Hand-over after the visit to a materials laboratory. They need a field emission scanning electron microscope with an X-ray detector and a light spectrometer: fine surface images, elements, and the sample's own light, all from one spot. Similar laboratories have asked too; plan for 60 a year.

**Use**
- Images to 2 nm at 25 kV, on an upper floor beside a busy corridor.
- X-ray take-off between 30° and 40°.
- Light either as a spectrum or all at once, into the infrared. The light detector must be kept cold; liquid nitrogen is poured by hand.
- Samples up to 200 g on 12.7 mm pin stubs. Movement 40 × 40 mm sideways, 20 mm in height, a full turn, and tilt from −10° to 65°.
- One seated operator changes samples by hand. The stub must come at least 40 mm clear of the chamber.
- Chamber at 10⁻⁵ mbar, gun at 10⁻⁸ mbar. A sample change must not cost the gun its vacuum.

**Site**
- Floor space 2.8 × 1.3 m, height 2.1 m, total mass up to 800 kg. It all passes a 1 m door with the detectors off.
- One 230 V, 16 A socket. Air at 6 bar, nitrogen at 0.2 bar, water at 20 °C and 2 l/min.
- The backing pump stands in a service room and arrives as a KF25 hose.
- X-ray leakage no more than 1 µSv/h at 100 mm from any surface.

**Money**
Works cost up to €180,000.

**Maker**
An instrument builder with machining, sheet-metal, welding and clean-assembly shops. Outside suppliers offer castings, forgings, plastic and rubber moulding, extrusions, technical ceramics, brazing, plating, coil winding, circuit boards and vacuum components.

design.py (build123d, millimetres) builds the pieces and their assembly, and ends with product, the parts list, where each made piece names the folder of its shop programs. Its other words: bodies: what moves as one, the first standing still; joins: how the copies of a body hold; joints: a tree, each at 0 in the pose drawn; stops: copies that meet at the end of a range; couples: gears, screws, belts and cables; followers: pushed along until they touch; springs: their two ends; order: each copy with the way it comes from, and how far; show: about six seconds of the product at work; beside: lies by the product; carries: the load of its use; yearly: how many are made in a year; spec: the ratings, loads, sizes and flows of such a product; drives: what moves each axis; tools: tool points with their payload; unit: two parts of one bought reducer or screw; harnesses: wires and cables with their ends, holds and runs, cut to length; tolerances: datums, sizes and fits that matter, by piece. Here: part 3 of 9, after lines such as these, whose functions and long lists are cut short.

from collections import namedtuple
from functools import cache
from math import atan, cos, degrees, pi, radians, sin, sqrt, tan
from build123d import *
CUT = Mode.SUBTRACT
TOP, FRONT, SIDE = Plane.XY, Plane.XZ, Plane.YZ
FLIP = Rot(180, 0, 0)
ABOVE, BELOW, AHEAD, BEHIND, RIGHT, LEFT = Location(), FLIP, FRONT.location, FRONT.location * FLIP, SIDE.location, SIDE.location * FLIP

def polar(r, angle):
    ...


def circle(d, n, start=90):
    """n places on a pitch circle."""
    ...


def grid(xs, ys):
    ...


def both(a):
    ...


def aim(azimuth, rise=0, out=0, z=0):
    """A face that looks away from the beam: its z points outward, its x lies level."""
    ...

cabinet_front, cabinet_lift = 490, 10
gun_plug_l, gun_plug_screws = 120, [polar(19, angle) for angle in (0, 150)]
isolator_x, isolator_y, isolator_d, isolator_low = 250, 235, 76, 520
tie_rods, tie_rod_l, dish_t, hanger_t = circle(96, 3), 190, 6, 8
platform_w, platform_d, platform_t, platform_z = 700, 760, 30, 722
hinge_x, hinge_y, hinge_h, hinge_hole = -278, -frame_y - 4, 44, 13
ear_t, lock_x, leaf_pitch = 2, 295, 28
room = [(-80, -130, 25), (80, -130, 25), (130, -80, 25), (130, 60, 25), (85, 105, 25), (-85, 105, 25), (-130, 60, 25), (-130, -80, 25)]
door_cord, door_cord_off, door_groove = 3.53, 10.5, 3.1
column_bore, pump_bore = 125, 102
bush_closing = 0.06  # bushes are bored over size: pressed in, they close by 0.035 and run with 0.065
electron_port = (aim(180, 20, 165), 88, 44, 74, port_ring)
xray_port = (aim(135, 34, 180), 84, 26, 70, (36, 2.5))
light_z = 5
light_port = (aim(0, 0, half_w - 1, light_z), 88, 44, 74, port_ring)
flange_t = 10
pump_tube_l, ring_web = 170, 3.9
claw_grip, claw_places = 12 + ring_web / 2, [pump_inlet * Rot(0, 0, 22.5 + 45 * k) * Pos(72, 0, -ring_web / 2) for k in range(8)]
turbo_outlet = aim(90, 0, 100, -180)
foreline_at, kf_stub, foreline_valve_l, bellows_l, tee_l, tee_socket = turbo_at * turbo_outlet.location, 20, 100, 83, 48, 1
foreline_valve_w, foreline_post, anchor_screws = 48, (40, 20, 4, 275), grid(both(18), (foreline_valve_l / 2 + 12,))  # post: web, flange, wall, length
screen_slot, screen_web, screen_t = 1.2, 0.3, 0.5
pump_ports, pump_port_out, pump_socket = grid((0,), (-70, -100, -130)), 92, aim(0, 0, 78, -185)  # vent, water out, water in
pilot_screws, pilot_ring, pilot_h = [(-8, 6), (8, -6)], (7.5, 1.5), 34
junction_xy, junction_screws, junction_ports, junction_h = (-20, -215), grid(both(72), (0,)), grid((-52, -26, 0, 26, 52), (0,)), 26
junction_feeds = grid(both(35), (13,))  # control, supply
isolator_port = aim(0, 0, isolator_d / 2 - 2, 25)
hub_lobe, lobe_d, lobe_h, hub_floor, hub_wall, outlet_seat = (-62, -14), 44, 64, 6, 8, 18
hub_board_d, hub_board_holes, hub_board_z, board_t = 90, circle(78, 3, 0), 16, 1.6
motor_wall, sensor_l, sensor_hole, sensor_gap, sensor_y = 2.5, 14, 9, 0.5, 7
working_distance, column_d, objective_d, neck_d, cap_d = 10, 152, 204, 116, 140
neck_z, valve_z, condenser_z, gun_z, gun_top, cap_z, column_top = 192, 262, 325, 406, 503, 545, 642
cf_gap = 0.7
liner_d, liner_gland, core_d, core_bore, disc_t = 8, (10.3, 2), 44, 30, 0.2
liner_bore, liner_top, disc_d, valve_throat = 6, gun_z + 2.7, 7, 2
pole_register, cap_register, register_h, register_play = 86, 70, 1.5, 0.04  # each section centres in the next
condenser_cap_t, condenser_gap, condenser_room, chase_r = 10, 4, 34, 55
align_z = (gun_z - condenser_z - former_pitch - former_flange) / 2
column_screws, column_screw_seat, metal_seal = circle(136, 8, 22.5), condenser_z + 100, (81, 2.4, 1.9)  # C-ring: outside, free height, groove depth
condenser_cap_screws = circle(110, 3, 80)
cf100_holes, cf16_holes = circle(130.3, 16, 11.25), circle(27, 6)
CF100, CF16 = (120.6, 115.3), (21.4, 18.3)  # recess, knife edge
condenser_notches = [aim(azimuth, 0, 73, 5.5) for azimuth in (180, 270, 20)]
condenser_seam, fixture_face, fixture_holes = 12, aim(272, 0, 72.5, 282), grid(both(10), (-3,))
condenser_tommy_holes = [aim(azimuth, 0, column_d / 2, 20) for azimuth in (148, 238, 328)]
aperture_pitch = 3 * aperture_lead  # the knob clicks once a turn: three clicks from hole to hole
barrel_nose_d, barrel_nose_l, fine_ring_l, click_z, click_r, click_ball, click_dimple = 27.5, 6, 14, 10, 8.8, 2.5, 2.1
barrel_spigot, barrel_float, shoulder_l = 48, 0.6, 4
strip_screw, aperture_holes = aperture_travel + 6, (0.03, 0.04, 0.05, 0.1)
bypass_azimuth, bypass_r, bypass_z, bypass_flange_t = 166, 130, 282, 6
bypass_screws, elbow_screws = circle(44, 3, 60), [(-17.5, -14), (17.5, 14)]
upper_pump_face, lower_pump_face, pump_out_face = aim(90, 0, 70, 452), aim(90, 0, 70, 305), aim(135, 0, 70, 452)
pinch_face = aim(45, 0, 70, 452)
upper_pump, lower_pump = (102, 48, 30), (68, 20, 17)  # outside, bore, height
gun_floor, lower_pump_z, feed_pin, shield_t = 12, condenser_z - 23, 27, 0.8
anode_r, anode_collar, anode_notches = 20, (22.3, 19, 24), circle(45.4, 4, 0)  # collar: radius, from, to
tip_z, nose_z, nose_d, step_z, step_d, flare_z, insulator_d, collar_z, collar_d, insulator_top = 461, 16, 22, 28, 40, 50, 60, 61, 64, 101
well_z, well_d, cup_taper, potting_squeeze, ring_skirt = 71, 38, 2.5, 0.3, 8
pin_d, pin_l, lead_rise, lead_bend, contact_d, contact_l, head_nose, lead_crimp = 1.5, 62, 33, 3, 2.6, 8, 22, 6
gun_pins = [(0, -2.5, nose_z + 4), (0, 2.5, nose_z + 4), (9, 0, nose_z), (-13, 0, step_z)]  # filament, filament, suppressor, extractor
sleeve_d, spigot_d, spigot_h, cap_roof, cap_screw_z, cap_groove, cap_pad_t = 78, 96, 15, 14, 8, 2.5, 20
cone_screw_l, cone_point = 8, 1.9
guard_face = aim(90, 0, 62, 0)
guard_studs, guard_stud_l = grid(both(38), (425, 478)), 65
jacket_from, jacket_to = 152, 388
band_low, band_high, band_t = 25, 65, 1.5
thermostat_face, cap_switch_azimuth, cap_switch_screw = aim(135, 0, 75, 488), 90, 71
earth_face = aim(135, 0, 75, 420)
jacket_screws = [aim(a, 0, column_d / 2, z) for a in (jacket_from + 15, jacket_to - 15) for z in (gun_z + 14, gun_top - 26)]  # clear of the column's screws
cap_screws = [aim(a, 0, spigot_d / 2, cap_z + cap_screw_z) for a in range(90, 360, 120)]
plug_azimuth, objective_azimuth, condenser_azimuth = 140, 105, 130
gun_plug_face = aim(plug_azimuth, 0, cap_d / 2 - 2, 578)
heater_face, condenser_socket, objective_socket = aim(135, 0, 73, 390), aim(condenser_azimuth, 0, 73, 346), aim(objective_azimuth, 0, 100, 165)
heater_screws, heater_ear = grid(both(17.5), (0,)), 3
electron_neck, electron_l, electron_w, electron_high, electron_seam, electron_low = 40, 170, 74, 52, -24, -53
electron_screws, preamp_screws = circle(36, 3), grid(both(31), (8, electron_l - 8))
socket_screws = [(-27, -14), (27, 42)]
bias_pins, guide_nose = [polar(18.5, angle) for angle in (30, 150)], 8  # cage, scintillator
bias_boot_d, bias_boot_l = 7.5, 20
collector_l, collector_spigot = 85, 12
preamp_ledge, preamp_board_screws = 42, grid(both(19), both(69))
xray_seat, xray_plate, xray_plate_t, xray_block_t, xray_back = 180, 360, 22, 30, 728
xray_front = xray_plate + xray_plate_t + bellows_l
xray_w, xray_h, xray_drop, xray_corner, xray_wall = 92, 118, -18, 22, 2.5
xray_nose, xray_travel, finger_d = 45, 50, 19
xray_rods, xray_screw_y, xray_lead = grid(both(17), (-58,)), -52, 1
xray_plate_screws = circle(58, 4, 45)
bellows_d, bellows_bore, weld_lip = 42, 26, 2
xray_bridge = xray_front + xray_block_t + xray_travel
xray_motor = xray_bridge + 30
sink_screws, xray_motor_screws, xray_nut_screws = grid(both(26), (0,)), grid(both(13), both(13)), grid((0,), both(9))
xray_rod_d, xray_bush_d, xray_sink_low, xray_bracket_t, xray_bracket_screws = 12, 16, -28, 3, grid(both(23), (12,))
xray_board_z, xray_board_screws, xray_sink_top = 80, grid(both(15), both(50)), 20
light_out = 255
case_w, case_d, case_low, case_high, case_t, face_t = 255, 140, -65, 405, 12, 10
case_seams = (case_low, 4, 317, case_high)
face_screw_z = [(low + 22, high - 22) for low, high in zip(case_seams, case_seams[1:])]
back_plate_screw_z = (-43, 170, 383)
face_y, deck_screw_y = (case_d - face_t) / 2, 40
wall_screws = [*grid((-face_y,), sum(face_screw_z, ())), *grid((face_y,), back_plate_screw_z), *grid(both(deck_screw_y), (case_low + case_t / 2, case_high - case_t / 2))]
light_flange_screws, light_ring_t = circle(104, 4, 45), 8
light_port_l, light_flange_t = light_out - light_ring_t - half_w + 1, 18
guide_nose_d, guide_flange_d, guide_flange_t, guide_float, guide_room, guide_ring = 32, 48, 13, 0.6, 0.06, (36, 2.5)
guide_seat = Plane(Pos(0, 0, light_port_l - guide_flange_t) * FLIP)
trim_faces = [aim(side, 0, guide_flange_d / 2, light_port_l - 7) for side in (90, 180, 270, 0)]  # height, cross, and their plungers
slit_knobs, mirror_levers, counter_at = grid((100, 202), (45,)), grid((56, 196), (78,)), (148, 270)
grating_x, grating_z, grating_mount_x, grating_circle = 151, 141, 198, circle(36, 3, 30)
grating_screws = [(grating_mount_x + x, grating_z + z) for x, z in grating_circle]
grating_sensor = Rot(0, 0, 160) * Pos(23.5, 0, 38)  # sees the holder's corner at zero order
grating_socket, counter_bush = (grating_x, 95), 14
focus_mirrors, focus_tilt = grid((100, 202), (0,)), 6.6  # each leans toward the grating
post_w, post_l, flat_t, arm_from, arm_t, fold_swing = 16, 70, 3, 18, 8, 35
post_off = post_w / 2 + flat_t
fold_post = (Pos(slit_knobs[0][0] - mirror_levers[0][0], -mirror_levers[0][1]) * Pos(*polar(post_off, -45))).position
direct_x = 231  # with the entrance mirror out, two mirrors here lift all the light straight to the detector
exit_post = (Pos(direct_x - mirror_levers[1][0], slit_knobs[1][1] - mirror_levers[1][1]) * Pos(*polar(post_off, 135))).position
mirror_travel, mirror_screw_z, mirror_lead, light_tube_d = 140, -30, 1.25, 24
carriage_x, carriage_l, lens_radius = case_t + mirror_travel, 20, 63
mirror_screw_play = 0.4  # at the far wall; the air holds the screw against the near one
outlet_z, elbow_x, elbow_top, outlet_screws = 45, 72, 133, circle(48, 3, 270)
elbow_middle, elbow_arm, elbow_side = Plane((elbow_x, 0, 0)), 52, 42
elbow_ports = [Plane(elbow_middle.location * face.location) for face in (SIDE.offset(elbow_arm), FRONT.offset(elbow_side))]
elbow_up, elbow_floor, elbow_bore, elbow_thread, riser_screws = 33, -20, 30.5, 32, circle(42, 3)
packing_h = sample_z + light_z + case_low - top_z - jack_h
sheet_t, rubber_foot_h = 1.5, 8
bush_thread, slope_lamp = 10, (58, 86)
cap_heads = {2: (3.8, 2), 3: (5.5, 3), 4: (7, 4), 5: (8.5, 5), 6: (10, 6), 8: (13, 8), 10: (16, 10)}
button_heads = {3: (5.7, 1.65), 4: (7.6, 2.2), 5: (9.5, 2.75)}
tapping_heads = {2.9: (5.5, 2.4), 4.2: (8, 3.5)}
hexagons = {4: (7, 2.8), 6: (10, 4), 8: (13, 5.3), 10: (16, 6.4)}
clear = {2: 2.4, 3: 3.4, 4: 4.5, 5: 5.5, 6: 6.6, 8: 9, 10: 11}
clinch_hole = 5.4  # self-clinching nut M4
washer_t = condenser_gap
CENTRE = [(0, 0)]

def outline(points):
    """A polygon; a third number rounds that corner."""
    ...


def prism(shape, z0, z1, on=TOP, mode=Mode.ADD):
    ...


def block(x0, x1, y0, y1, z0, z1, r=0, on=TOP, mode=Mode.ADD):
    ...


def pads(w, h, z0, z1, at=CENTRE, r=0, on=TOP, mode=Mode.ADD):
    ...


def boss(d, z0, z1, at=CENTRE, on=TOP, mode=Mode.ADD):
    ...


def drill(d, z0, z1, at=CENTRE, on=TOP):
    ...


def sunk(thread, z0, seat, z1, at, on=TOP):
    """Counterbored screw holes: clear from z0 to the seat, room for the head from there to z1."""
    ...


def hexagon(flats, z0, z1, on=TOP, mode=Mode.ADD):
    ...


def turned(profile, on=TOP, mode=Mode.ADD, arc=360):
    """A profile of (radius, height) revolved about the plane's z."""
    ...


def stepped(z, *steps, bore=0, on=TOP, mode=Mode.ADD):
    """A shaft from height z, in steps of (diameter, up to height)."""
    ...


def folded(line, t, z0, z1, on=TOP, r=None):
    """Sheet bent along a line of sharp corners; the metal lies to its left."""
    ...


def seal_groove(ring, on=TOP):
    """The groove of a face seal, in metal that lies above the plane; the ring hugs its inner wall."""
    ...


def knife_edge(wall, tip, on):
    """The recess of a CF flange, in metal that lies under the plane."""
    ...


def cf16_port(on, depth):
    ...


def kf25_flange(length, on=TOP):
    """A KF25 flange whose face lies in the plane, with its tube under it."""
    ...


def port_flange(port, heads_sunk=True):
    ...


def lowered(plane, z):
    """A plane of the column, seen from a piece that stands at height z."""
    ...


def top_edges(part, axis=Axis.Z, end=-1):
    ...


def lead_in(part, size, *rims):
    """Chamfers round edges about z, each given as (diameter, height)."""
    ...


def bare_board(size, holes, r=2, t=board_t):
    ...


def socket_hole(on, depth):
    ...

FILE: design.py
@cache
def make_bypass_elbow():
    with BuildPart() as part:
        reach = bypass_r - 72
        with BuildSketch(FRONT.offset(-18)) as body:
            Polygon((-21, 0), (21, 0), (21, 6), (10, 6), (10, reach), (-10, reach), (-10, 6), (-21, 6), align=None)
            with Locations((0, reach)):
                Circle(17)
            fillet(body.vertices().filter_by(lambda v: abs(abs(v.X) - 10) < 0.01), 4.5)
        extrude(amount=38)
        drill(26.1, 17, 20, [(0, reach)], FRONT)
        drill(22, -10, 20, [(0, reach)], FRONT)
        drill(16, 0, reach)
        seal_groove((24, 2))
        drill(clear[3], 0, 6, elbow_screws)
    return part.part


@cache
def make_condenser_yoke():
    with BuildPart() as part:
        h = gun_z - condenser_z
        stepped(0, (column_d, condenser_seam), (column_d - 0.8, condenser_seam + 1.2), (column_d, h), bore=core_bore)
        chamfer(top_edges(part, end=0), 1)
        room = [(0, 0), (60, 0), (60, condenser_cap_t), (50, condenser_cap_t), (50, condenser_room), (core_d / 2, condenser_room), (core_d / 2, align_z - 6), (0, align_z - 6)]
        for end in (TOP, Plane(Pos(0, 0, h) * FLIP)):  # two coil rooms
            turned(room, end, CUT)
            drill(3, 0, condenser_cap_t + 9, [(x, -y) for x, y in condenser_cap_screws], end)
        chase = Plane(Rot(0, 0, condenser_azimuth))  # the way of the leads
        drill(13, 0, h - condenser_room + 10, [(chase_r - 2, 0)], chase)
        block(0, chase_r - 2, -5.5, 5.5, condenser_cap_t, condenser_room + 5, on=chase, mode=CUT)
        drill(clear[6], 0, h, column_screws)
        socket_hole(lowered(condenser_socket, condenser_z), 18)
        heater = lowered(heater_face, condenser_z)
        pads(60, 26, 0, 6, on=heater, mode=CUT)
        drill(3, -8, 0, heater_screws, heater)
        for face in condenser_notches:
            pads(28, 9, 0, 6, r=4, on=face, mode=CUT)
        for face in condenser_tommy_holes:
            drill(5, -6, 1, on=face)
    return part.part


@cache
def make_condenser_cap():
    with BuildPart() as part:
        outside, free, deep = metal_seal
        stepped(-register_h, (cap_register - register_play, 0), (120 - register_play, condenser_cap_t), bore=liner_d + 0.1)
        lead_in(part, 0.8, (120 - register_play, condenser_cap_t))
        stepped(0, (outside + 1.5, deep), bore=outside - 2 * free - 0.2, mode=CUT)
        sunk(3, condenser_cap_t, 4, 0, [(x, -y) for x, y in condenser_cap_screws])
    return part.part


@cache
def make_condenser_pole():
    with BuildPart() as part:
        face, seat = condenser_cap_t + condenser_gap, align_z - 6
        turned([(0, face), (10, face), (core_d / 2 - 0.5, seat - 2), (core_d / 2 - 0.5, seat), (core_bore / 2 - 0.02, seat), (core_bore / 2 - 0.02, align_z), (0, align_z)])
        lead_in(part, 0.5, (core_bore - 0.04, align_z))
        drill(liner_d + 0.1, face, align_z)
    return part.part


@cache
def make_condenser_coil():  # 1000 turns at 0.8 A
    with BuildPart() as part:
        stepped(0, (96, condenser_room - condenser_cap_t - 2), bore=core_d + 0.2)
    return part.part


@cache
def make_thick_washer():  # stops the door's rods and the platform's rise, and sets the condensers' gaps
    with BuildPart() as part:
        stepped(0, (30, washer_t), bore=liner_d + 0.4)
    return part.part


@cache
def make_upper_liner():  # laser welded into both caps, so that no rubber lies between the gun and the air; the anode keeps the disc in its seat
    with BuildPart() as part:
        top = liner_top - condenser_z
        stepped(-register_h, (liner_d, top), bore=liner_bore)
        drill(disc_d + 0.05, top - disc_t, top)
    return part.part


def pump_holes(pump):
    return circle((pump[0] + pump[1]) / 2 + 8, 2, 162)


@cache
def make_gun_chamber():
    with BuildPart() as part:
        h = gun_top - gun_z
        stepped(0, (column_d, band_low), (column_d - 2 * band_t, band_high), (column_d, h))
        stepped(0, (cap_register, register_h + 0.5), (12, gun_floor), (104, h), mode=CUT)
        knife_edge(*CF100, TOP.offset(h))
        drill(8, h - 19, h, cf100_holes)
        drill(3, 4, gun_floor, pump_holes(upper_pump))
        sunk(6, 0, column_screw_seat - gun_z, h, column_screws)
        for face in (upper_pump_face, pump_out_face, pinch_face):
            cf16_port(lowered(face, gun_z), 22)
        drill(10, 0, 12, guard_studs, lowered(guard_face, gun_z))
        drill(4, -7, 0, guard_studs, lowered(guard_face, gun_z))
        stepped(-7, (4, 0), (17, 2), on=lowered(thermostat_face, gun_z), mode=CUT)
        for face in jacket_screws:
            drill(3, -8, 1, on=lowered(face, gun_z))
        stepped(-9, (4, 0), (12, 2), on=lowered(earth_face, gun_z), mode=CUT)
    return part.part


@cache
def make_heater_jacket():
    with BuildPart() as part:
        r = column_d / 2
        turned([(r, 0), (r + 1, 0), (r + 1, gun_top - gun_z), (r, gun_top - gun_z)], Plane(Rot(0, 0, jacket_from)), arc=jacket_to - jacket_from)
        for face in jacket_screws:
            drill(clear[3], -1, 2, on=lowered(face, gun_z))
    return part.part


@cache
def make_gun_flange():
    with BuildPart() as part:
        shoulder = cap_z - gun_top - cf_gap
        top = shoulder + spigot_h
        stepped(0, (column_d, 20), (104, shoulder), (spigot_d, top))
        stepped(0, (80, shoulder + 3), (sleeve_d + 0.2, top - 2), (sleeve_d + 4.1, top), mode=CUT)
        lead_in(part, 1, (spigot_d, top))
        r, flank = spigot_d / 2, shoulder + cap_screw_z + 2.5
        turned([(r, flank), (r - cap_groove, flank - cap_groove), (r - cap_groove, flank - 7), (r, flank - 7)], mode=CUT)  # the screws' cones bear under its flank and draw the cap down
        knife_edge(*CF100, Plane(FLIP))
        drill(8.4, 0, 20, cf100_holes)
        pads(16, 5, 0, 4, grid(both(72), (0,)), 2.4, mode=CUT)  # notches to prise the flange off
        drill(3, 11, 20, [polar(cap_switch_screw, cap_switch_azimuth)])
    return part.part


@cache
def make_gun_sleeve():  # thin, so that it yields to the ceramic
    with BuildPart() as part:
        top = cap_z + spigot_h - tip_z
        stepped(collar_z - 6, (insulator_d + 2, collar_z - 1), (sleeve_d, top - 2), (sleeve_d + 4, top), bore=insulator_d + 0.1)
        drill(sleeve_d - 2, collar_z, top)
    return part.part


def cup_profile(squeeze=0):
    """The insulator's air side, from the sleeve's floor over the rim to the middle of the well."""
    outside, inside, top = collar_d / 2 - squeeze, well_d / 2 + squeeze, insulator_top - squeeze
    return [(outside, collar_z), (outside - cup_taper, top, 2), (inside + cup_taper, top, 2), (inside, well_z, 2), (0, well_z)]


@cache
def make_gun_insulator():  # 16 of alumina between the outermost pin and the sleeve, and 80 over the tapered cup
    with BuildPart() as part:
        stepped(nose_z, (nose_d, step_z), (step_d, flare_z), (insulator_d, collar_z))
        turned([(0, collar_z), *cup_profile()])
        drill(pin_d + 0.1, nose_z, well_z, [pin[:2] for pin in gun_pins])
        drill(contact_d + 0.2, nose_z, nose_z + contact_l, [pin[:2] for pin in gun_pins[:2]])
    return part.part


@cache
def make_gun_pin():
    with BuildPart() as part:
        boss(pin_d, 0, pin_l)
    return part.part


@cache
def make_suppressor_ring():  # brazed over the insulator's nose
    with BuildPart() as part:
        stepped(-6, (nose_d + 2, 4), bore=16)
        drill(nose_d + 0.1, 0, 4)
    return part.part


@cache
def make_extractor_ring():  # brazed over the insulator's step; its web reaches in to the pin
    with BuildPart() as part:
        stepped(-ring_skirt, (step_d + 2, 4))
        stepped(-ring_skirt, (32, -3), (32.4, -1), (nose_d + 1, 0), (step_d + 0.1, 4), mode=CUT)
    return part.part


@cache
def make_suppressor():  # screwed home, it clamps the emitter's base
    with BuildPart() as part:
        top = nose_z - 0.5
        turned([(0.4, 0), (4, 0), (7.2, 3.2), (7.2, 8), (8, 8.8), (8, top - 0.7), (7.3, top), (6.03, top), (6.03, 7), (4, 7), (4, 2.7), (0.4, 0.55)])
    return part.part


@cache
def make_extractor():
    with BuildPart() as part:
        shoulder, top = step_z - ring_skirt, step_z - 2
        turned([(0.4, -2.3), (18, -2.3, 3), (18, shoulder), (15.3, shoulder), (15.3, shoulder + 1.5), (16, shoulder + 1.5), (16, top - 0.7), (15.3, top), (14, top), (14, -0.8), (0.4, -0.8)])
        drill(6, -20, 20, [(0, 6)], FRONT)
    return part.part


@cache
def make_anode():
    with BuildPart() as part:
        r, low, high = anode_collar
        turned([(3, -10), (5.3, -10), (6, -9.3), (6, -2), (5.2, -2), (5.2, 0), (anode_r, 0), (anode_r, low), (r, low), (r, high), (anode_r, high), (anode_r, 31, 6), (1, 31), (1, 27), (3, 25.8)])
        drill(5, low, high, anode_notches)  # a pegged tube spanner reaches them inside the shield, clear of the polished edge
    return part.part


@cache
def make_gun_shield():  # keeps the upper ion pump's field off the beam
    with BuildPart() as part:
        r, t = upper_pump[1] / 2 - 0.5, shield_t
        turned([(6.25, 0), (r, 0, 2 + t), (r, 28), (r - t, 28), (r - t, t, 2), (6.25, t)])
    return part.part


@cache
def make_gun_cap():
    with BuildPart() as part:
        h = column_top - cap_z
        boss(cap_d, 0, h)
        chamfer(top_edges(part), 2)
        drill(spigot_d + 0.2, 0, h - cap_roof)
        for face in cap_screws:
            stepped(-1, (5, 12), (clear[5], 25), on=lowered(face, cap_z), mode=CUT)
        plug = lowered(gun_plug_face, cap_z)
        drill(30, 0, 5, on=plug)
        drill(20, -25, 0, on=plug)
    return part.part


def cap_lead(pin):
    """Wire from the top of a gun pin into its crimp barrel in the cable head."""
    with BuildLine(FRONT) as path:
        FilletPolyline((0, 0), (0, lead_rise), (head_nose + lead_crimp - pin[0], lead_rise), radius=lead_bend)
    with BuildSketch() as wire:
        Circle(pin_d / 2)
    sweep(wire.sketch, path.wire())


@cache
def make_filament_lead():
    with BuildPart() as part:
        cap_lead(gun_pins[0])
    return part.part


@cache
def make_suppressor_lead():
    with BuildPart() as part:
        cap_lead(gun_pins[2])
    return part.part


@cache
def make_extractor_lead():
    with BuildPart() as part:
        cap_lead(gun_pins[3])
    return part.part

def cap_inserts():
    """The leads and sockets that lie in the potting."""
    leads = (make_filament_lead(), make_filament_lead(), make_suppressor_lead(), make_extractor_lead())
    return [Pos(x, y, z + pin_l) * piece for (x, y, z), lead in zip(gun_pins, leads) for piece in (lead, make_contact_socket())]


@cache
def make_cap_potting():  # cast onto the cable head and its leads; greased and squeezed over the cup, it leaves no air at 30 kV
    with BuildPart() as part:
        stepped(collar_z, (sleeve_d - 2.2, cap_z + spigot_h - tip_z), (spigot_d + 0.1, column_top - cap_roof - cap_pad_t - tip_z))
        turned([(0, collar_z), *cup_profile(potting_squeeze)], mode=CUT)
        drill(16, head_nose, spigot_d, [(0, gun_plug_face.origin.Z - tip_z)], SIDE)
        for x, y, z in gun_pins:
            drill(pin_d, well_z, z + pin_l, [(x, y)])
        for insert in cap_inserts():
            add(insert, mode=CUT)
    return part.part


@cache
def make_cap_pad():  # closed-cell conductive silicone sponge: the potting's spring, and its room to swell, 2 cm3 on seating and 0.4 cm3 a kelvin
    with BuildPart() as part:
        boss(spigot_d + 0.1, 0, cap_pad_t)
    return part.part


@cache
def make_pump_out_blank():  # CF16
    with BuildPart() as part:
        boss(34, 0, 7.5)
        knife_edge(*CF16, Plane(FLIP))
        drill(4.4, 0, 7.5, cf16_holes)
    return part.part


@cache
def make_connector_guard():
    with BuildPart() as part:
        folded([(88, -64), (88, 1.5), (-88, 1.5), (-88, -64)], 1.5, -551, -415, FRONT)
        drill(clear[4], 0, 1.5, guard_studs)
    return part.part


# Electron detector


@cache
def make_detector_flange():
    with BuildPart() as part:
        port_flange(electron_port)
        boss(50, flange_t, electron_neck)
        stepped(0, (24, collector_spigot + 0.5), (16.1, electron_neck), mode=CUT)
        drill(4, electron_neck - 10, electron_neck, electron_screws)
        drill(4.1, 0, electron_neck, bias_pins)
    return part.part


@cache
def make_collector_tube():  # screens the light guide and carries the cage
    with BuildPart() as part:
        stepped(-collector_l, (28, 0), (24.07, collector_spigot), bore=16.1)
        lead_in(part, 0.5, (24.07, collector_spigot))
        block(-2, 2, -90, -60, 0, 4, 1.9, aim(150, 0, 11), CUT)  # the scintillator's lead passes under the ring
    return part.part


@cache
def make_collector_ring():  # insulates the cage
    with BuildPart() as part:
        stepped(0, (31, 10), bore=28.1)
    return part.part


@cache
def make_collector_cage():
    with BuildPart() as part:
        stepped(-18, (33, 8))
        drill(31.1, -17, 8)
        drill(7, -18, -17, circle(18, 6) + CENTRE)
    return part.part


@cache
def make_detector_housing():
    with BuildPart() as part:
        x = electron_w / 2
        block(-x, x, 0, electron_l, -electron_high, -electron_seam, 2, FRONT)
        block(10 - x, x - 10, 6, electron_l - 6, 3 - electron_high, -electron_seam, 8.5, FRONT, CUT)
        drill(20, 0, 6)
        drill(clear[4], 0, 6, electron_screws)
        drill(bias_boot_d + 0.5, 0, 6, bias_pins)
        drill(3, -electron_seam - 9, -electron_seam, preamp_screws, FRONT)
        drill(12, electron_l - 6, electron_l, [(0, 14)])
        drill(3, electron_l - 10, electron_l, socket_screws)
    return part.part


@cache
def make_preamplifier_case():
    with BuildPart() as part:
        x = electron_w / 2
        block(-x, x, 0, electron_l, -electron_seam, -electron_low, 2, FRONT)
        chamfer(top_edges(part, Axis.Y), 1)
        block(10 - x, x - 10, 6, electron_l - 6, -electron_seam, preamp_ledge, 8, FRONT, CUT)
        block(10 - x, x - 10, 24, electron_l - 24, preamp_ledge, -electron_low - 3, 8, FRONT, CUT)
        drill(3, preamp_ledge, preamp_ledge + 8, [(u, v + electron_l / 2) for u, v in preamp_board_screws], FRONT)
        sunk(3, -electron_seam, 6 - electron_seam, -electron_low, preamp_screws, FRONT)
    return part.part


@cache
def make_preamplifier_board():
    with BuildPart() as part:
        bare_board((50, 150), preamp_board_screws, 6)
    return part.part


# X-ray detector


def xray_section(inset):
    x, y, c = xray_w / 2 - inset, xray_h / 2 - inset, xray_corner - 0.6 * inset
    corners = [(x, y - c), (x - c, y), (c - x, y), (-x, y - c), (-x, c - y), (c - x, -y), (x - c, -y), (x, c - y)]
    return [(u, v + xray_drop, 12 - inset) for u, v in corners]


@cache
def make_xray_port_tube():
    with BuildPart() as part:
        port_flange(xray_port, False)
        end = xray_plate - xray_seat
        stepped(flange_t, (52, 75), (38, end - 48), (46, end - 30), (40, end - 10), (72, end))
        drill(24, 0, end)
        seal_groove((36, 2.5), Plane(Pos(0, 0, end) * FLIP))
        drill(clear[6], end - 10, end, xray_plate_screws)
    return part.part


@cache
def make_xray_slide_plate():
    with BuildPart() as part:
        with BuildSketch():
            Circle(46)
            with Locations((0, xray_rods[0][1])):
                SlotOverall(66, 32)
            Polygon((-45, -9.5), (-32.6, -61.5), (32.6, -61.5), (45, -9.5), align=None)
        extrude(amount=xray_plate_t)
        drill(bellows_bore, 0, xray_plate_t)
        stepped(xray_plate_t - weld_lip, (bellows_d - 4, xray_plate_t), bore=bellows_bore + 2, mode=CUT)  # leaves a thin lip for the bellows' edge weld
        drill(6, 0, 16, xray_plate_screws)
        drill(xray_rod_d, 4, xray_plate_t, xray_rods)
    return part.part


@cache
def make_xray_rod():
    with BuildPart() as part:
        start = xray_plate + xray_plate_t
        stepped(-14.5, (xray_rod_d, -2), (xray_rod_d - 1.6, 0), (xray_bush_d, xray_front - start), (xray_rod_d - 0.04, xray_bridge - start))
        lead_in(part, 0.7, (xray_rod_d, -14.5))
        drill(4, xray_bridge - start - 12, xray_bridge - start)
    return part.part


@cache
def make_bellows():
    with BuildPart() as part:
        stepped(0, (bellows_d, bellows_l), bore=bellows_bore)
    return part.part


@cache
def make_xray_front_block():
    with BuildPart() as part:
        prism(xray_section(0), 0, 8)
        prism(xray_section(xray_wall + 0.2), 8, xray_block_t)
        drill(finger_d + 0.1, 0, xray_block_t)
        drill(xray_bush_d, 0, xray_block_t, xray_rods)
        sunk(4, xray_block_t, 9, 0, sink_screws)
    return part.part


@cache
def make_xray_bush():
    with BuildPart() as part:
        stepped(0, (xray_bush_d + 0.04, xray_block_t), bore=xray_rod_d + bush_closing)
    return part.part


@cache
def make_xray_finger():
    with BuildPart() as part:
        stepped(0, (finger_d, xray_front + xray_block_t - xray_nose - 10), bore=finger_d - 2)
    return part.part


@cache
def make_cold_rod():
    with BuildPart() as part:
        stepped(0, (12, xray_front + xray_block_t - xray_nose - 22), (8, xray_front + xray_block_t - xray_nose - 10))
    return part.part


@cache
def make_xray_heat_sink():
    with BuildPart() as part:
        length = xray_back - 8 - xray_front - xray_block_t
        block(-38, 38, xray_sink_low, xray_sink_top, 0, length)
        pads(12, 4, 0, length, grid(both(38), (-22, -15, -8, 8, 14)), mode=CUT)
        drill(8, 0, 16)
        drill(4, 0, 12, sink_screws)
        drill(4, length - 12, length, sink_screws)
        drill(3, -xray_sink_low - 10, -xray_sink_low, [(x, z + xray_motor - xray_front - xray_block_t) for x, z in xray_bracket_screws], FRONT)
        seats = [(x, z + xray_board_z) for x, z in xray_board_screws]
        boss(6, -xray_sink_top - 3, -xray_sink_top, seats, FRONT)
        drill(3, -xray_sink_top - 3, 5 - xray_sink_top, seats, FRONT)
        block(-3, 3, 0, xray_sink_top, 0, 5, mode=CUT)  # the sensor's leads
    return part.part


@cache
def make_xray_board():
    with BuildPart() as part:
        bare_board((40, 110), xray_board_screws)
    return part.part


@cache
def make_xray_bridge():
    with BuildPart() as part:
        block(-25, 25, -66, -38, 0, 6, 5)
        drill(clear[4], 0, 6, xray_rods)
        drill(6, 0, 6, [(0, xray_screw_y)])
        drill(3, 0, 6, [(x, y + xray_screw_y) for x, y in xray_nut_screws])
    return part.part


@cache
def make_xray_motor_bracket():
    with BuildPart() as part:
        top, t = xray_sink_low - xray_screw_y, xray_bracket_t
        folded([(-18, -t), (top, -t), (top, 20)], t, -27, 27, SIDE)
        drill(22.3, -t, 0)
        block(-4, 4, -20, 0, -t, 0, mode=CUT)
        drill(clear[3], -t, 0, xray_motor_screws)
        drill(clear[3], -top, t - top, xray_bracket_screws, FRONT)
    return part.part


@cache
def make_xray_shell():
    with BuildPart() as part:
        length = xray_back - xray_front - 16
        prism(xray_section(0), 0, length)
        prism(xray_section(xray_wall), 0, length, mode=CUT)
        slots = range(106, 190, 25)
        pads(52, 17, -xray_w, xray_w, grid((xray_drop,), slots), 3.5, SIDE, CUT)
        pads(16, 15, -xray_w, xray_w, grid((xray_drop - 48, xray_drop + 48), slots), 3.5, SIDE, CUT)
    return part.part


@cache
def make_xray_end_cap():
    with BuildPart() as part:
        prism(xray_section(0), 0, 8)
        fillet(top_edges(part), 3)
        sunk(4, 0, 4, 8, sink_screws)
        drill(12, 0, 8, [(0, xray_screw_y)])
    return part.part


# Spectrometer


@cache
def make_light_port_tube():
    with BuildPart() as part:
        port_flange(light_port, False)
        end = light_port_l
        stepped(flange_t, (50, end - light_flange_t), (125, end))
        stepped(0, (guide_nose_d + 2 * guide_float, end - guide_flange_t), (guide_flange_d + 2 * guide_float, end), mode=CUT)
        seal_groove(guide_ring, guide_seat)
        for face, d in zip(trim_faces, (6, 6, 10, 10)):
            stepped(-1, (d, 18), (clear[10], 40), on=face, mode=CUT)
        sunk(6, end, end - 8, end - light_flange_t, light_flange_screws)
    return part.part


@cache
def make_mirror_guide():  # the air and the spacer keep it on its seat; a small plunger takes up the tube's play
    with BuildPart() as part:
        stepped(0, (guide_nose_d, light_port_l - guide_flange_t), (guide_flange_d, light_port_l - guide_room))
        stepped(0, (light_tube_d, 30), (light_tube_d + 3, 32.8), (light_tube_d, light_port_l), mode=CUT)
        drill(4, -guide_flange_d / 2, 0, on=trim_faces[2])
    return part.part


@cache
def make_light_spacer():
    with BuildPart() as part:
        stepped(0, (130, light_ring_t), bore=light_tube_d + 4)
        drill(clear[6], 0, light_ring_t, light_flange_screws)
    return part.part


@cache
def make_near_wall():
    with BuildPart() as part:
        prism([(0, -case_d / 2, 1), (case_t, -case_d / 2), (case_t, case_d / 2), (0, case_d / 2, 1)], case_low, case_high)
        sunk(4, case_t, 4, 0, wall_screws, SIDE)
        drill(6, 0, case_t, light_flange_screws, SIDE)
        drill(light_tube_d + 2, 0, case_t, on=SIDE)
        pads(5, 5.4 + 2 * guide_float, 3, case_t, [(0, mirror_screw_z)], 2.2, SIDE, CUT)  # the screw's end rises and falls with the mirror's trim
    return part.part


@cache
def make_far_wall():
    with BuildPart() as part:
        prism([(0, -case_d / 2), (case_t, -case_d / 2, 1), (case_t, case_d / 2, 1), (0, case_d / 2)], case_low, case_high)
        sunk(4, 0, case_t - 4, case_t, wall_screws, SIDE)
        drill(30, 0, case_t, [(0, outlet_z)], SIDE)
        sunk(4, case_t, 4, 0, [(y, z + outlet_z) for y, z in outlet_screws], SIDE)
        drill(6, 0, case_t, [(0, mirror_screw_z)], SIDE)
        stepped(0, (25.1, direct_x - elbow_floor - case_w + case_t), (clear[4], case_t), on=SIDE, mode=CUT)  # seat of the lower direct mirror
        block(-14, 32, outlet_z + 8, outlet_z + 50, 0, 4, 5, SIDE, CUT)  # room for the upper one to swing
    return part.part


def case_plate(y0, y1, z0, z1, screws):
    """A plate between the two walls, tapped in both ends."""
    length = case_w - 2 * case_t
    block(y0, y1, z0, z1, 0, length, 1, SIDE)
    drill(4, 0, 11, screws, SIDE)
    drill(4, length - 11, length, screws, SIDE)


@cache
def make_case_deck():
    with BuildPart() as part:
        case_plate(face_t - case_d / 2, case_d / 2 - face_t, 0, case_t, grid(both(deck_screw_y), (case_t / 2,)))
        drill(6, 0, 9, [(x - case_t, y) for x, y in focus_mirrors])
    return part.part


def face_plate(k):
    case_plate(-face_t / 2, face_t / 2, case_seams[k], case_seams[k + 1], grid((0,), face_screw_z[k]))


@cache
def make_lower_face():
    with BuildPart() as part:
        face_plate(0)
    return part.part


@cache
def make_middle_face():
    with BuildPart() as part:
        face_plate(1)
        drill(bush_thread, -face_t, face_t, [(x - case_t, z) for x, z in [*slit_knobs, *mirror_levers, counter_at]], FRONT)
        sunk(3, -face_t / 2, 2, face_t / 2, [(x - case_t, z) for x, z in grating_screws], FRONT)
    return part.part


@cache
def make_upper_face():
    with BuildPart() as part:
        face_plate(2)
    return part.part


@cache
def make_case_back():
    with BuildPart() as part:
        case_plate(-face_t / 2, face_t / 2, case_low, case_high, grid((0,), back_plate_screw_z))
        drill(12, -face_t, face_t, [(grating_socket[0] - case_t, grating_socket[1])], FRONT)
        sunk(4, face_t / 2, -1, -face_t / 2, [polar(post_off, 225)], Plane(Pos(slit_knobs[1][0] - case_t, 0, outlet_z) * AHEAD))
    return part.part


@cache
def make_collector_mirror():  # a paraboloid with its focus on the sample
    with BuildPart() as part:
        focus, mouth = 1, 14
        rim = 2 * sqrt(focus * (focus + mouth))
        block(-9, 9, 1 - light_z, 9 - light_z, -6, mouth, on=SIDE)
        boss(17.9, mouth, 31, on=SIDE)
        with BuildSketch(TOP.offset(-light_z)):
            with BuildLine():
                Bezier((-focus, 0), (-focus, rim / 2), (mouth, rim))
                Polyline((mouth, rim), (mouth, 0), (-focus, 0))
            make_face()
        revolve(axis=Axis((0, 0, -light_z), (1, 0, 0)), mode=CUT)
        drill(14, mouth, 31, on=SIDE)
        drill(1, -light_z, light_z)
    return part.part


@cache
def make_light_tube():
    with BuildPart() as part:
        stepped(0, (light_tube_d - 0.05, light_out + case_t + carriage_l - 25), bore=18)
        lead_in(part, 1.2, (light_tube_d - 0.05, 0))
    return part.part


@cache
def make_mirror_carriage():  # on its way out its wing lifts the fold arm, and so the entrance mirror, clear
    with BuildPart() as part:
        low, wing = mirror_screw_z - 10, arm_from + 1 - case_d / 2
        prism([(-17, low, 4), (17, low, 4), (17, 18, 4), (-17, 18, 4), (-17, 2, 6), (wing, 2, 1), (wing, -6, 1), (-17, -6, 6)], 0, carriage_l, SIDE)
        drill(light_tube_d, 0, carriage_l, on=SIDE)
        drill(8, 0, carriage_l, [(0, mirror_screw_z)], SIDE)
        drill(3, 0, 18, [(carriage_l / 2, 0)])
    return part.part


@cache
def make_mirror_screw():
    with BuildPart() as part:
        stepped(4, (4.95, case_t + 0.05), (8, carriage_x + carriage_l), (12, case_w - case_t - mirror_screw_play), (5.95, case_w + 14))
    return part.part


@cache
def make_grating_holder():
    with BuildPart() as part:
        block(-22, 22, -8, 8, 0, 46, 2)
        drill(5, 0, 14)
        drill(3, 0, 8, [(0, 6)], FRONT)
    return part.part


@cache
def make_grating_bracket():  # its upright carries the home sensor
    with BuildPart() as part:
        x, y, top = (grating_sensor * Pos(sensor_hole, 0)).position
        end = grating_mount_x - grating_x + 24
        prism([(-38, 0), (end, 0), (end, 6), (-25, 6), (-25, top), (-38, top)], -24, 24, FRONT)
        drill(2, top - 7, top, [(x, y)])
        drill(3, 0, 6, [(x - grating_x, grating_z - z) for x, z in grating_screws])
        sunk(3, 6, 3.2, 0, grating_circle)
    return part.part


@cache
def make_fold_arm():  # swings the entrance mirror into the beam, round the slit's spindle
    with BuildPart() as part:
        x, y, _ = fold_post
        prism([(-7, 8, 4), (-7, y - 6, 10), (x + 7, y - 6, 4), (x + 7, y + 6, 4), (7, y + 6, 8), (7, 8, 4)], 0, arm_t)
        drill(6, 0, arm_t)
        drill(clear[4], 0, arm_t, [(x, y)])
        drill(3, -8, 0, [(0, arm_t / 2)], FRONT)
    return part.part


@cache
def make_exit_arm():  # swings the upper of the two direct mirrors in front of the outlet
    with BuildPart() as part:
        block(-7, exit_post.length + 6, -8, 8, 0, arm_t, 4)
        drill(6, 0, arm_t)
        drill(clear[4], 0, arm_t, [(exit_post.length, 0)])
        drill(3, -8, 0, [(0, arm_t / 2)], FRONT)
    return part.part


def elbow_casting(stock=0):
    """A cross with a side arm; stock stands on its five ends, with draft."""
    end = elbow_x + elbow_arm
    turned([(0, -3 * stock), (30, -stock), (30, end + stock), (0, end + 3 * stock)], SIDE)
    turned([(0, -elbow_up - 3 * stock), (36, -elbow_up - stock), (36, elbow_up + stock), (0, elbow_up + 3 * stock)], elbow_middle)
    turned([(0, -elbow_side), (29, -elbow_side), (27.5, 0), *[(27.4, stock)] * bool(stock), (0, stock)], elbow_ports[1])
    fillet(edges().filter_by(lambda edge: edge.geom_type not in (GeomType.LINE, GeomType.CIRCLE)), 2.5)


@cache
def make_detector_elbow():
    with BuildPart() as part:
        elbow_casting()
        drill(elbow_bore, 0, elbow_x + elbow_arm, on=SIDE)
        drill(elbow_bore, elbow_floor, elbow_up, on=elbow_middle)
        drill(elbow_bore, -elbow_side, 0, on=elbow_ports[1])
        for port in elbow_ports:
            drill(elbow_thread, -14, 0, on=port)
        sunk(4, elbow_floor, elbow_floor - 8, -elbow_up, CENTRE, elbow_middle)
        drill(4, 0, 11, outlet_screws, SIDE)
        drill(4, elbow_up - 12, elbow_up, riser_screws, elbow_middle)
    return part.part


@cache
def make_cryostat_tube():
    with BuildPart() as part:
        stepped(elbow_up, (72, elbow_top - 30), (82, elbow_top - 16), (78, elbow_top - 12), (84, elbow_top))
        stepped(elbow_up, (elbow_bore, elbow_up + 8), (52, elbow_top - 20), (60, elbow_top), mode=CUT)
        drill(clear[4], elbow_up, elbow_up + 8, riser_screws)
    return part.part


@cache
def make_elbow_cap():
    with BuildPart() as part:
        stepped(-10, (elbow_thread, -3), (elbow_thread - 2.4, 0), (64, 13))
        lead_in(part, 1, (64, 13), (64, 0), (elbow_thread, -10))
    return part.part


@cache
def make_packing_block():
    with BuildPart() as part:
        boss(60, 0, packing_h)
        chamfer(part.edges().filter_by(GeomType.CIRCLE), 1)
    return part.part


# Standard parts


@cache
def make_cap_screw(d, length):
    with BuildPart() as part:
        head, high = cap_heads[d]
        turned([(0, -length), (0.38 * d, -length), (d / 2, 0.12 * d - length), (d / 2, 0), (head / 2, 0), (head / 2, 0.9 * high), (head / 2 - 0.1 * high, high), (0, high)])
        hexagon(0.8 * d, 0.45 * high, high, mode=CUT)
    return part.part


@cache
def make_vented_screw(d, length):  # drilled through, so that its blind hole is pumped
    with BuildPart() as part:
        add(make_cap_screw(d, length))
        drill(d / 4, -length, d)
    return part.part


@cache
def make_button_screw(d, length):
    with BuildPart() as part:
        head, high = button_heads[d]
        turned([(0, -length), (d / 2, -length), (d / 2, 0), (head / 2, 0), (head / 2, 0.2 * high), (0.4 * head, 0.65 * high), (0.26 * head, high), (0, high)])
        hexagon(0.6 * d, 0.3 * high, high, mode=CUT)
    return part.part


@cache
def make_tapping_screw(d, length):
    with BuildPart() as part:
        head, high = tapping_heads[d]
        turned([(0, -length), (0.1 * d, -length), (d / 2, 0.8 * d - length), (d / 2, 0), (head / 2, 0), (head / 2, 0.55 * high), (0.33 * head, high), (0, high)])
        pads(0.8 * d, 0.2 * d, high / 2, high, mode=CUT)
        pads(0.2 * d, 0.8 * d, high / 2, high, mode=CUT)
    return part.part


@cache
def make_hex_bolt(d, length):
    with BuildPart() as part:
        hexagon(hexagons[d][0], 0, hexagons[d][1])
        boss(d, -length, 0)
    return part.part


@cache
def make_set_screw(d, length):
    with BuildPart() as part:
        turned([(0, -length), (0.38 * d, -length), (d / 2, 0.12 * d - length), (d / 2, 0), (0, 0)])
        hexagon(d / 2, -d / 2, 0, mode=CUT)
    return part.part


@cache
def make_dog_screw():  # ISO 4028 M4 x 12
    with BuildPart() as part:
        stepped(-12, (2.5, -10), (4, 0))
        hexagon(2, -2, 0, mode=CUT)
    return part.part


@cache
def make_cone_screw():  # ISO 4027 M5
    with BuildPart() as part:
        turned([(0, -cone_screw_l), (2.5 - cone_point, -cone_screw_l), (2.5, cone_point - cone_screw_l), (2.5, 0), (0, 0)])
        hexagon(2.5, -2.5, 0, mode=CUT)
    return part.part


@cache
def make_shoulder_screw():  # ISO 7379, shoulder 4 on M3
    with BuildPart() as part:
        stepped(-shoulder_l - 7, (3, -shoulder_l), (4, 0), (7, 3))
        hexagon(2, 1, 3, mode=CUT)
    return part.part


@cache
def make_fine_screw():  # its tip ends at z = 0
    with BuildPart() as part:
        stepped(0, (6, 20), (10, 36))
        lead_in(part, 0.5, (6, 0), (10, 36))
        hexagon(3, 32, 36, mode=CUT)
    return part.part


@cache
def make_plunger(d, length):  # its sprung pin, half pressed in, ends at z = 0
    with BuildPart() as part:
        stepped(0, (0.4 * d, 0.1 * d), (d, 0.1 * d + length))
        hexagon(d / 2, length - 0.4 * d, 0.1 * d + length, mode=CUT)
    return part.part


@cache
def make_ball_plunger():  # about its ball's middle
    with BuildPart() as part:
        boss(4, -0.45, 8.4)
        drill(click_ball + 0.05, -0.45, 2.2)
        hexagon(2, 6.4, 8.4, mode=CUT)
    return part.part


@cache
def make_plunger_ball():
    with BuildPart() as part:
        Sphere(click_ball / 2)
    return part.part


@cache
def make_dowel(d, length):
    with BuildPart() as part:
        boss(d, 0, length)
        lead_in(part, d / 10, (d, 0), (d, length))
    return part.part


@cache
def make_nut(d, high):
    with BuildPart() as part:
        hexagon(hexagons[d][0], 0, high)
        drill(d, 0, high)
    return part.part


@cache
def make_tie_rod():
    with BuildPart() as part:
        boss(6, -tie_rod_l, 0)
    return part.part


@cache
def make_spacer(d, length):
    with BuildPart() as part:
        hexagon(cap_heads[d][0], 0, length)
        drill(d, 0, length)
    return part.part


@cache
def make_guard_stud():
    with BuildPart() as part:
        hexagon(7, 0, guard_stud_l)
        boss(4, -4.5, 0)
        drill(4, guard_stud_l - 10, guard_stud_l)
    return part.part


@cache
def make_board_stud():
    with BuildPart() as part:
        high = hub_board_z - hub_floor
        hexagon(5.5, 0, high)
        boss(3, -5, 0)
        drill(3, high - 6, high)
    return part.part


@cache
def make_clinch_nut():
    with BuildPart() as part:
        stepped(-0.9, (clinch_hole, 0), (7.9, 2), bore=4)
    return part.part


@cache
def make_o_ring(bore, cord):
    with BuildPart() as part:
        Torus((bore + cord) / 2, cord / 2)
    return part.part


@cache
def make_door_seal():
    with BuildPart() as part:
        path = outline(room).face().outer_wire().offset_2d(door_cord_off)
        with BuildSketch(SIDE):
            with Locations((room[0][1] - door_cord_off, 0)):
                Circle(door_cord / 2)
        sweep(path=path)
    return part.part


@cache
def make_metal_seal():  # C-ring, open to the air side, as crushed by a fifth of its free height
    with BuildPart() as part:
        outside, free, high = metal_seal
        r, wall = outside / 2, 0.38
        turned([(r - free, 0, 0.9), (r, 0), (r, wall), (r - free + wall, wall, 0.5), (r - free + wall, high - wall, 0.5), (r, high - wall), (r, high), (r - free, high, 0.9)])
    return part.part


@cache
def make_ring(outside, bore, high):
    with BuildPart() as part:
        stepped(0, (outside, high), bore=bore)
    return part.part


@cache
def make_rubber_foot():
    with BuildPart() as part:
        turned([(0, 0), (0, -rubber_foot_h), (6.7, -rubber_foot_h), (8, 0)])
    return part.part


@cache
def make_glide():
    with BuildPart() as part:
        stepped(0, (32, cabinet_lift - 3), (13, cabinet_lift), (8, cabinet_lift + 25))
    return part.part


@cache
def make_levelling_foot():
    with BuildPart() as part:
        turned([(0, 0), (55, 0), (55, 12, 4), (20, 22), (8, 22), (8, 80), (0, 80)])
    return part.part


@cache
def make_frame_leaf():
    with BuildPart() as part:
        block(-19, -4.2, 2, 4, -hinge_h / 2, hinge_h / 2)
        for z in (-hinge_h / 2, 10):
            boss(8, z, z + 12)
            block(-5, 0, 2, 4, z, z + 12)
        boss(4, -10, 10)
        drill(clear[4], -4, 0, grid((-hinge_hole,), both(leaf_pitch / 2)), FRONT)
    return part.part


@cache
def make_box_leaf():
    with BuildPart() as part:
        block(4.2, 19, 2, 4, -hinge_h / 2, hinge_h / 2)
        boss(8, -9.95, 9.95)
        block(0, 5, 2, 4, -9.95, 9.95)
        drill(4.1, -10, 10)
        drill(clear[4], -4, 0, grid((hinge_hole,), both(leaf_pitch / 2)), FRONT)
    return part.part


# Bought vacuum parts


@cache
def make_isolator():  # each has its own levelling valve inside, behind the air inlet
    with BuildPart() as part:
        h = platform_z - isolator_low
        stepped(0, (isolator_d, h - 18), (60, h))
        drill(8, 0, 26)
        drill(8, h - 32, h)
        stepped(-9, (10, 0), (18, 3), on=isolator_port, mode=CUT)
    return part.part


@cache
def make_turbo_pump():
    with BuildPart() as part:
        stepped(-215, (140, -150), (118, -140), (132, -128), (118, -122), (132, -110), (118, -104), (132, -92), (112, -40), (108, -12), (130, 0))
        boss(28, -40, -20, on=turbo_outlet)
        kf25_flange(20, turbo_outlet)
        boss(20, 50, pump_port_out, pump_ports, SIDE)
        boss(16, -12, 0, on=pump_socket)
        stepped(-196, (32, -80), (pump_bore, 0), mode=CUT)  # ISO-K 100
        stepped(-12, (125, -10), bore=115, mode=CUT)
        drill(24, -100, 0, on=turbo_outlet)
        drill(10, pump_port_out - 9, pump_port_out, pump_ports, SIDE)
        drill(4, 44, pump_port_out, pump_ports, SIDE)
        drill(6, pump_ports[2][1] - 4, pump_ports[1][1] + 4, [(44, 0)])
    return part.part


@cache
def make_foreline_valve():
    with BuildPart() as part:
        for end in (Plane(FLIP), TOP.offset(foreline_valve_l)):
            kf25_flange(25, end)
        pads(foreline_valve_w, foreline_valve_w, 25, foreline_valve_l - 25, r=2)
        stepped(24, (46, 84), (16, 92), on=Plane(Pos(0, 0, foreline_valve_l / 2) * Rot(0, -90, 0)))
        drill(24, 0, foreline_valve_l)
        drill(5, foreline_valve_w / 2 - 8, foreline_valve_w / 2, anchor_screws, SIDE)
    return part.part


@cache
def make_pirani_gauge():
    with BuildPart() as part:
        kf25_flange(20, Plane(FLIP))
        pads(40, 40, 20, 70, r=5)
        boss(16, 70, 78)
    return part.part


@cache
def make_hose_fitting():
    with BuildPart() as part:
        stepped(-6, (10, 0), (12, 16))
        hexagon(13, 0, 6)
        drill(4, -6, 16)
    return part.part


@cache
def make_service_union():
    with BuildPart() as part:
        stepped(-18, (12, 0), (12, 14))
        hexagon(16, 0, 4)
        drill(4, -18, 14)
    return part.part


@cache
def make_solenoid_valve():  # screwed in by its nipple; the hose goes in at the far end
    with BuildPart() as part:
        stepped(-6, (10, 0), (14, 6))
        pads(20, 20, 6, 34, r=2)
        boss(12, 34, 44)
        stepped(10, (22, 42), (12, 50), on=Plane(Pos(0, 0, 20) * FRONT.location))
        drill(2, -6, 18)
        drill(4, 22, 44)
    return part.part


@cache
def make_pilot_valve():  # two screws hold it on its O-ring, so it lifts straight off the manifold
    with BuildPart() as part:
        pads(24, 20, 0, pilot_h, r=2)
        boss(12, pilot_h, 44)
        stepped(10, (22, 42), (12, 50), on=Plane(Pos(0, 0, 20) * FRONT.location))
        seal_groove(pilot_ring)
        drill(clear[4], 0, pilot_h, pilot_screws)
        drill(2, 0, 18)
        drill(4, 22, 44)
    return part.part


@cache
def make_air_regulator():
    with BuildPart() as part:
        stepped(-6, (10, 0), (14, 6))
        pads(24, 24, 6, 36, r=2)
        stepped(12, (22, 40), (26, 58), on=Plane(Pos(0, 0, 21) * Plane.ZX.location))
        boss(12, 12, 24, [(0, 21)], SIDE)
        drill(4, -6, 23)
        drill(4, 0, 24, [(0, 21)], SIDE)
    return part.part


@cache
def make_junction_box():
    with BuildPart() as part:
        pads(160, 32, 0, 6, r=4)
        pads(132, 32, 6, junction_h - 6, r=4)
        boss(15, junction_h - 6, junction_h, junction_ports)
        boss(12, 16, 20, junction_feeds, FRONT)
        drill(clear[4], 0, 6, junction_screws)
    return part.part


@cache
def make_centring_ring(lip, seat):
    with BuildPart() as part:
        stepped(-ring_web / 2 - 2, (lip, -ring_web / 2), (seat, ring_web / 2), (lip, ring_web / 2 + 2), bore=lip - 2)
    return part.part


@cache
def make_screened_ring(lip, seat):  # its etched screen keeps what falls off the stage out of the rotor
    with BuildPart() as part:
        add(make_centring_ring(lip, seat))
        r, pitch = lip / 2 - 2, screen_slot + screen_web
        rows = [k * pitch for k in range(1 - int(r / pitch), int(r / pitch))]
        slots = [Wire.make_polygon([(side * x, y + dy) for x, dy in zip((0.5, end, end, 0.5), sorted(2 * both(screen_slot / 2)))]) for y in rows for end in [sqrt(r * r - y * y)] for side in both(1)]
        prism(Face(Wire.make_circle(lip / 2 - 0.5), slots), 0, screen_t)
    return part.part


@cache
def make_claw(hole):  # ISO-K double claw clamp: the hooks bear in the flanges' grooves, the heels on each other
    with BuildPart() as part:
        hook, heel = [(-14, claw_grip - 2), (-10, claw_grip - 2), (-10, claw_grip + 0.5), (-6.5, claw_grip + 0.5)], [(10, 1.5), (10, 0), (14, 0)]
        prism([*hook, (-6.5, 1.5), *heel, (14, claw_grip + 8, 3), (-14, claw_grip + 8, 3)], -9, 9, FRONT)
        drill(hole, 0, claw_grip + 8)
    return part.part


@cache
def make_clamp_half():  # KF25
    with BuildPart() as part:
        flank = 4.95 + 4.5 * tan(radians(15))
        turned([(15.5, flank), (22, flank - 6.5 * tan(radians(15))), (22, 6.5 * tan(radians(15)) - flank), (15.5, -flank), (15.5, -8), (27, -8), (27, 8), (15.5, 8)], arc=180)
        pads(10, 6, -6, 6, grid(both(31), (3,)))
    return part.part


@cache
def make_vacuum_gauge():
    with BuildPart() as part:
        kf25_flange(20, Plane(FLIP))
        stepped(20, (60, 55), (64, 110))
    return part.part


@cache
def make_ion_pump(outside, bore, high):
    with BuildPart() as part:
        stepped(0, (outside, high), bore=bore)
        drill((outside - bore) / 4.5, 3, high, circle((outside + bore) / 2, 10, 0))
        sunk(3, 0, 3, high, pump_holes((outside, bore)))
    return part.part


@cache
def make_upper_ion_pump():
    with BuildPart() as part:
        pin = upper_pump_face.origin.Z - gun_z - gun_floor
        add(make_ion_pump(*upper_pump))
        block(-4, 4, 42, 50, upper_pump[2], pin + 4)
        drill(3, -50, -43, [(0, pin)], FRONT)
    return part.part


@cache
def make_lower_ion_pump():
    with BuildPart() as part:
        add(make_ion_pump(*lower_pump))
        drill(3, -lower_pump[0] / 2, 4.5 - lower_pump[0] / 2, [(0, lower_pump_face.origin.Z - lower_pump_z)], FRONT)
    return part.part


@cache
def make_pump_feedthrough():  # CF16
    with BuildPart() as part:
        stepped(0, (34, 7.5), (16, 24))
        knife_edge(*CF16, Plane(FLIP))
        boss(3, -feed_pin, 2)
        drill(4.4, 0, 7.5, cf16_holes)
    return part.part


@cache
def make_pinch_tube():  # CF16; the gun is pumped through it for its bake, then the copper is pinched shut
    with BuildPart() as part:
        stepped(0, (34, 7.5), (12.7, 20))
        prism([(-6.35, 20), (6.35, 20), (0.3, 30), (-0.3, 30)], -7, 7, FRONT)
        drill(10.2, 0, 19)
        knife_edge(*CF16, Plane(FLIP))
        drill(4.4, 0, 7.5, cf16_holes)
    return part.part

@cache
def make_ion_pump_plug():
    with BuildPart() as part:
        block(-11, 11, -36, 13, 16, 42, 2)
        drill(16, 16, 24)
        stepped(36, (16, 80), (10, 104), on=Plane((0, 0, 30), x_dir=(1, 0, 0), z_dir=(0, -1, 0)))
    return part.part


@cache
def make_emitter():  # needle, hairpin, two posts and a ceramic base
    with BuildPart() as part:
        posts = [pin[:2] for pin in gun_pins[:2]]
        boss(12, 7, nose_z)
        boss(pin_d, 4, nose_z + contact_l / 2, posts)
        prism([(-2.6, 4.2), (0, 1.2), (2.6, 4.2), (2.3, 4.2), (0, 1.55), (-2.3, 4.2)], -0.1, 0.1, SIDE)
        turned([(0, -0.3), (0.03, -0.3), (0.08, 0.2), (0.08, 1.4), (0, 1.4)])
    return part.part


@cache
def make_contact_socket():
    with BuildPart() as part:
        stepped(-contact_l / 2, (contact_d, contact_l / 2), bore=pin_d)
    return part.part


@cache
def make_bake_band():
    with BuildPart() as part:
        r = column_d / 2
        turned([(r - band_t, band_low + 1), (r, band_low + 1), (r, band_high - 1), (r - band_t, band_high - 1)], Plane(Rot(0, 0, jacket_from)), arc=jacket_to - jacket_from)
    return part.part


@cache
def make_bake_thermostat():
    with BuildPart() as part:
        stepped(-4, (4, 0), (16, 5), (15, 15))
    return part.part


@cache
def make_cap_switch():  # x outward from the beam; the cap holds its plunger down
    with BuildPart() as part:
        block(60, 80, -4, 4, 0, 17, 1)
        boss(4, 17, cap_z - gun_top - cf_gap - 20, [(64, 0)])
        sunk(3, 0, 6, 17, [(cap_switch_screw, 0)])
    return part.part


@cache
def make_home_sensor():
    with BuildPart() as part:
        block(0, sensor_l, -4, 4, 0, 4, 0.5)
        sunk(2, 0, 2, 4, [(sensor_hole, 0)])
    return part.part


@cache
def make_aperture_strip():
    with BuildPart() as part:
        block(-2.5, 2.5, -3, strip_screw + 3, 0, 0.2)
        for k, hole in enumerate(aperture_holes):
            drill(hole, 0, 0.2, [(0, k * aperture_pitch)])
        drill(2.1, 0, 0.2, [(0, strip_screw)])
    return part.part


def plug_cone(on, mode):
    turned([(0, -gun_plug_l), (7, -gun_plug_l), (11, 0), (0, 0)], on, mode)
    boss(2, -gun_plug_l - 8, -gun_plug_l, circle(8, 4), on, mode)
    boss(3, -8, 0, [(0, -18)], on, mode)  # interlock pin
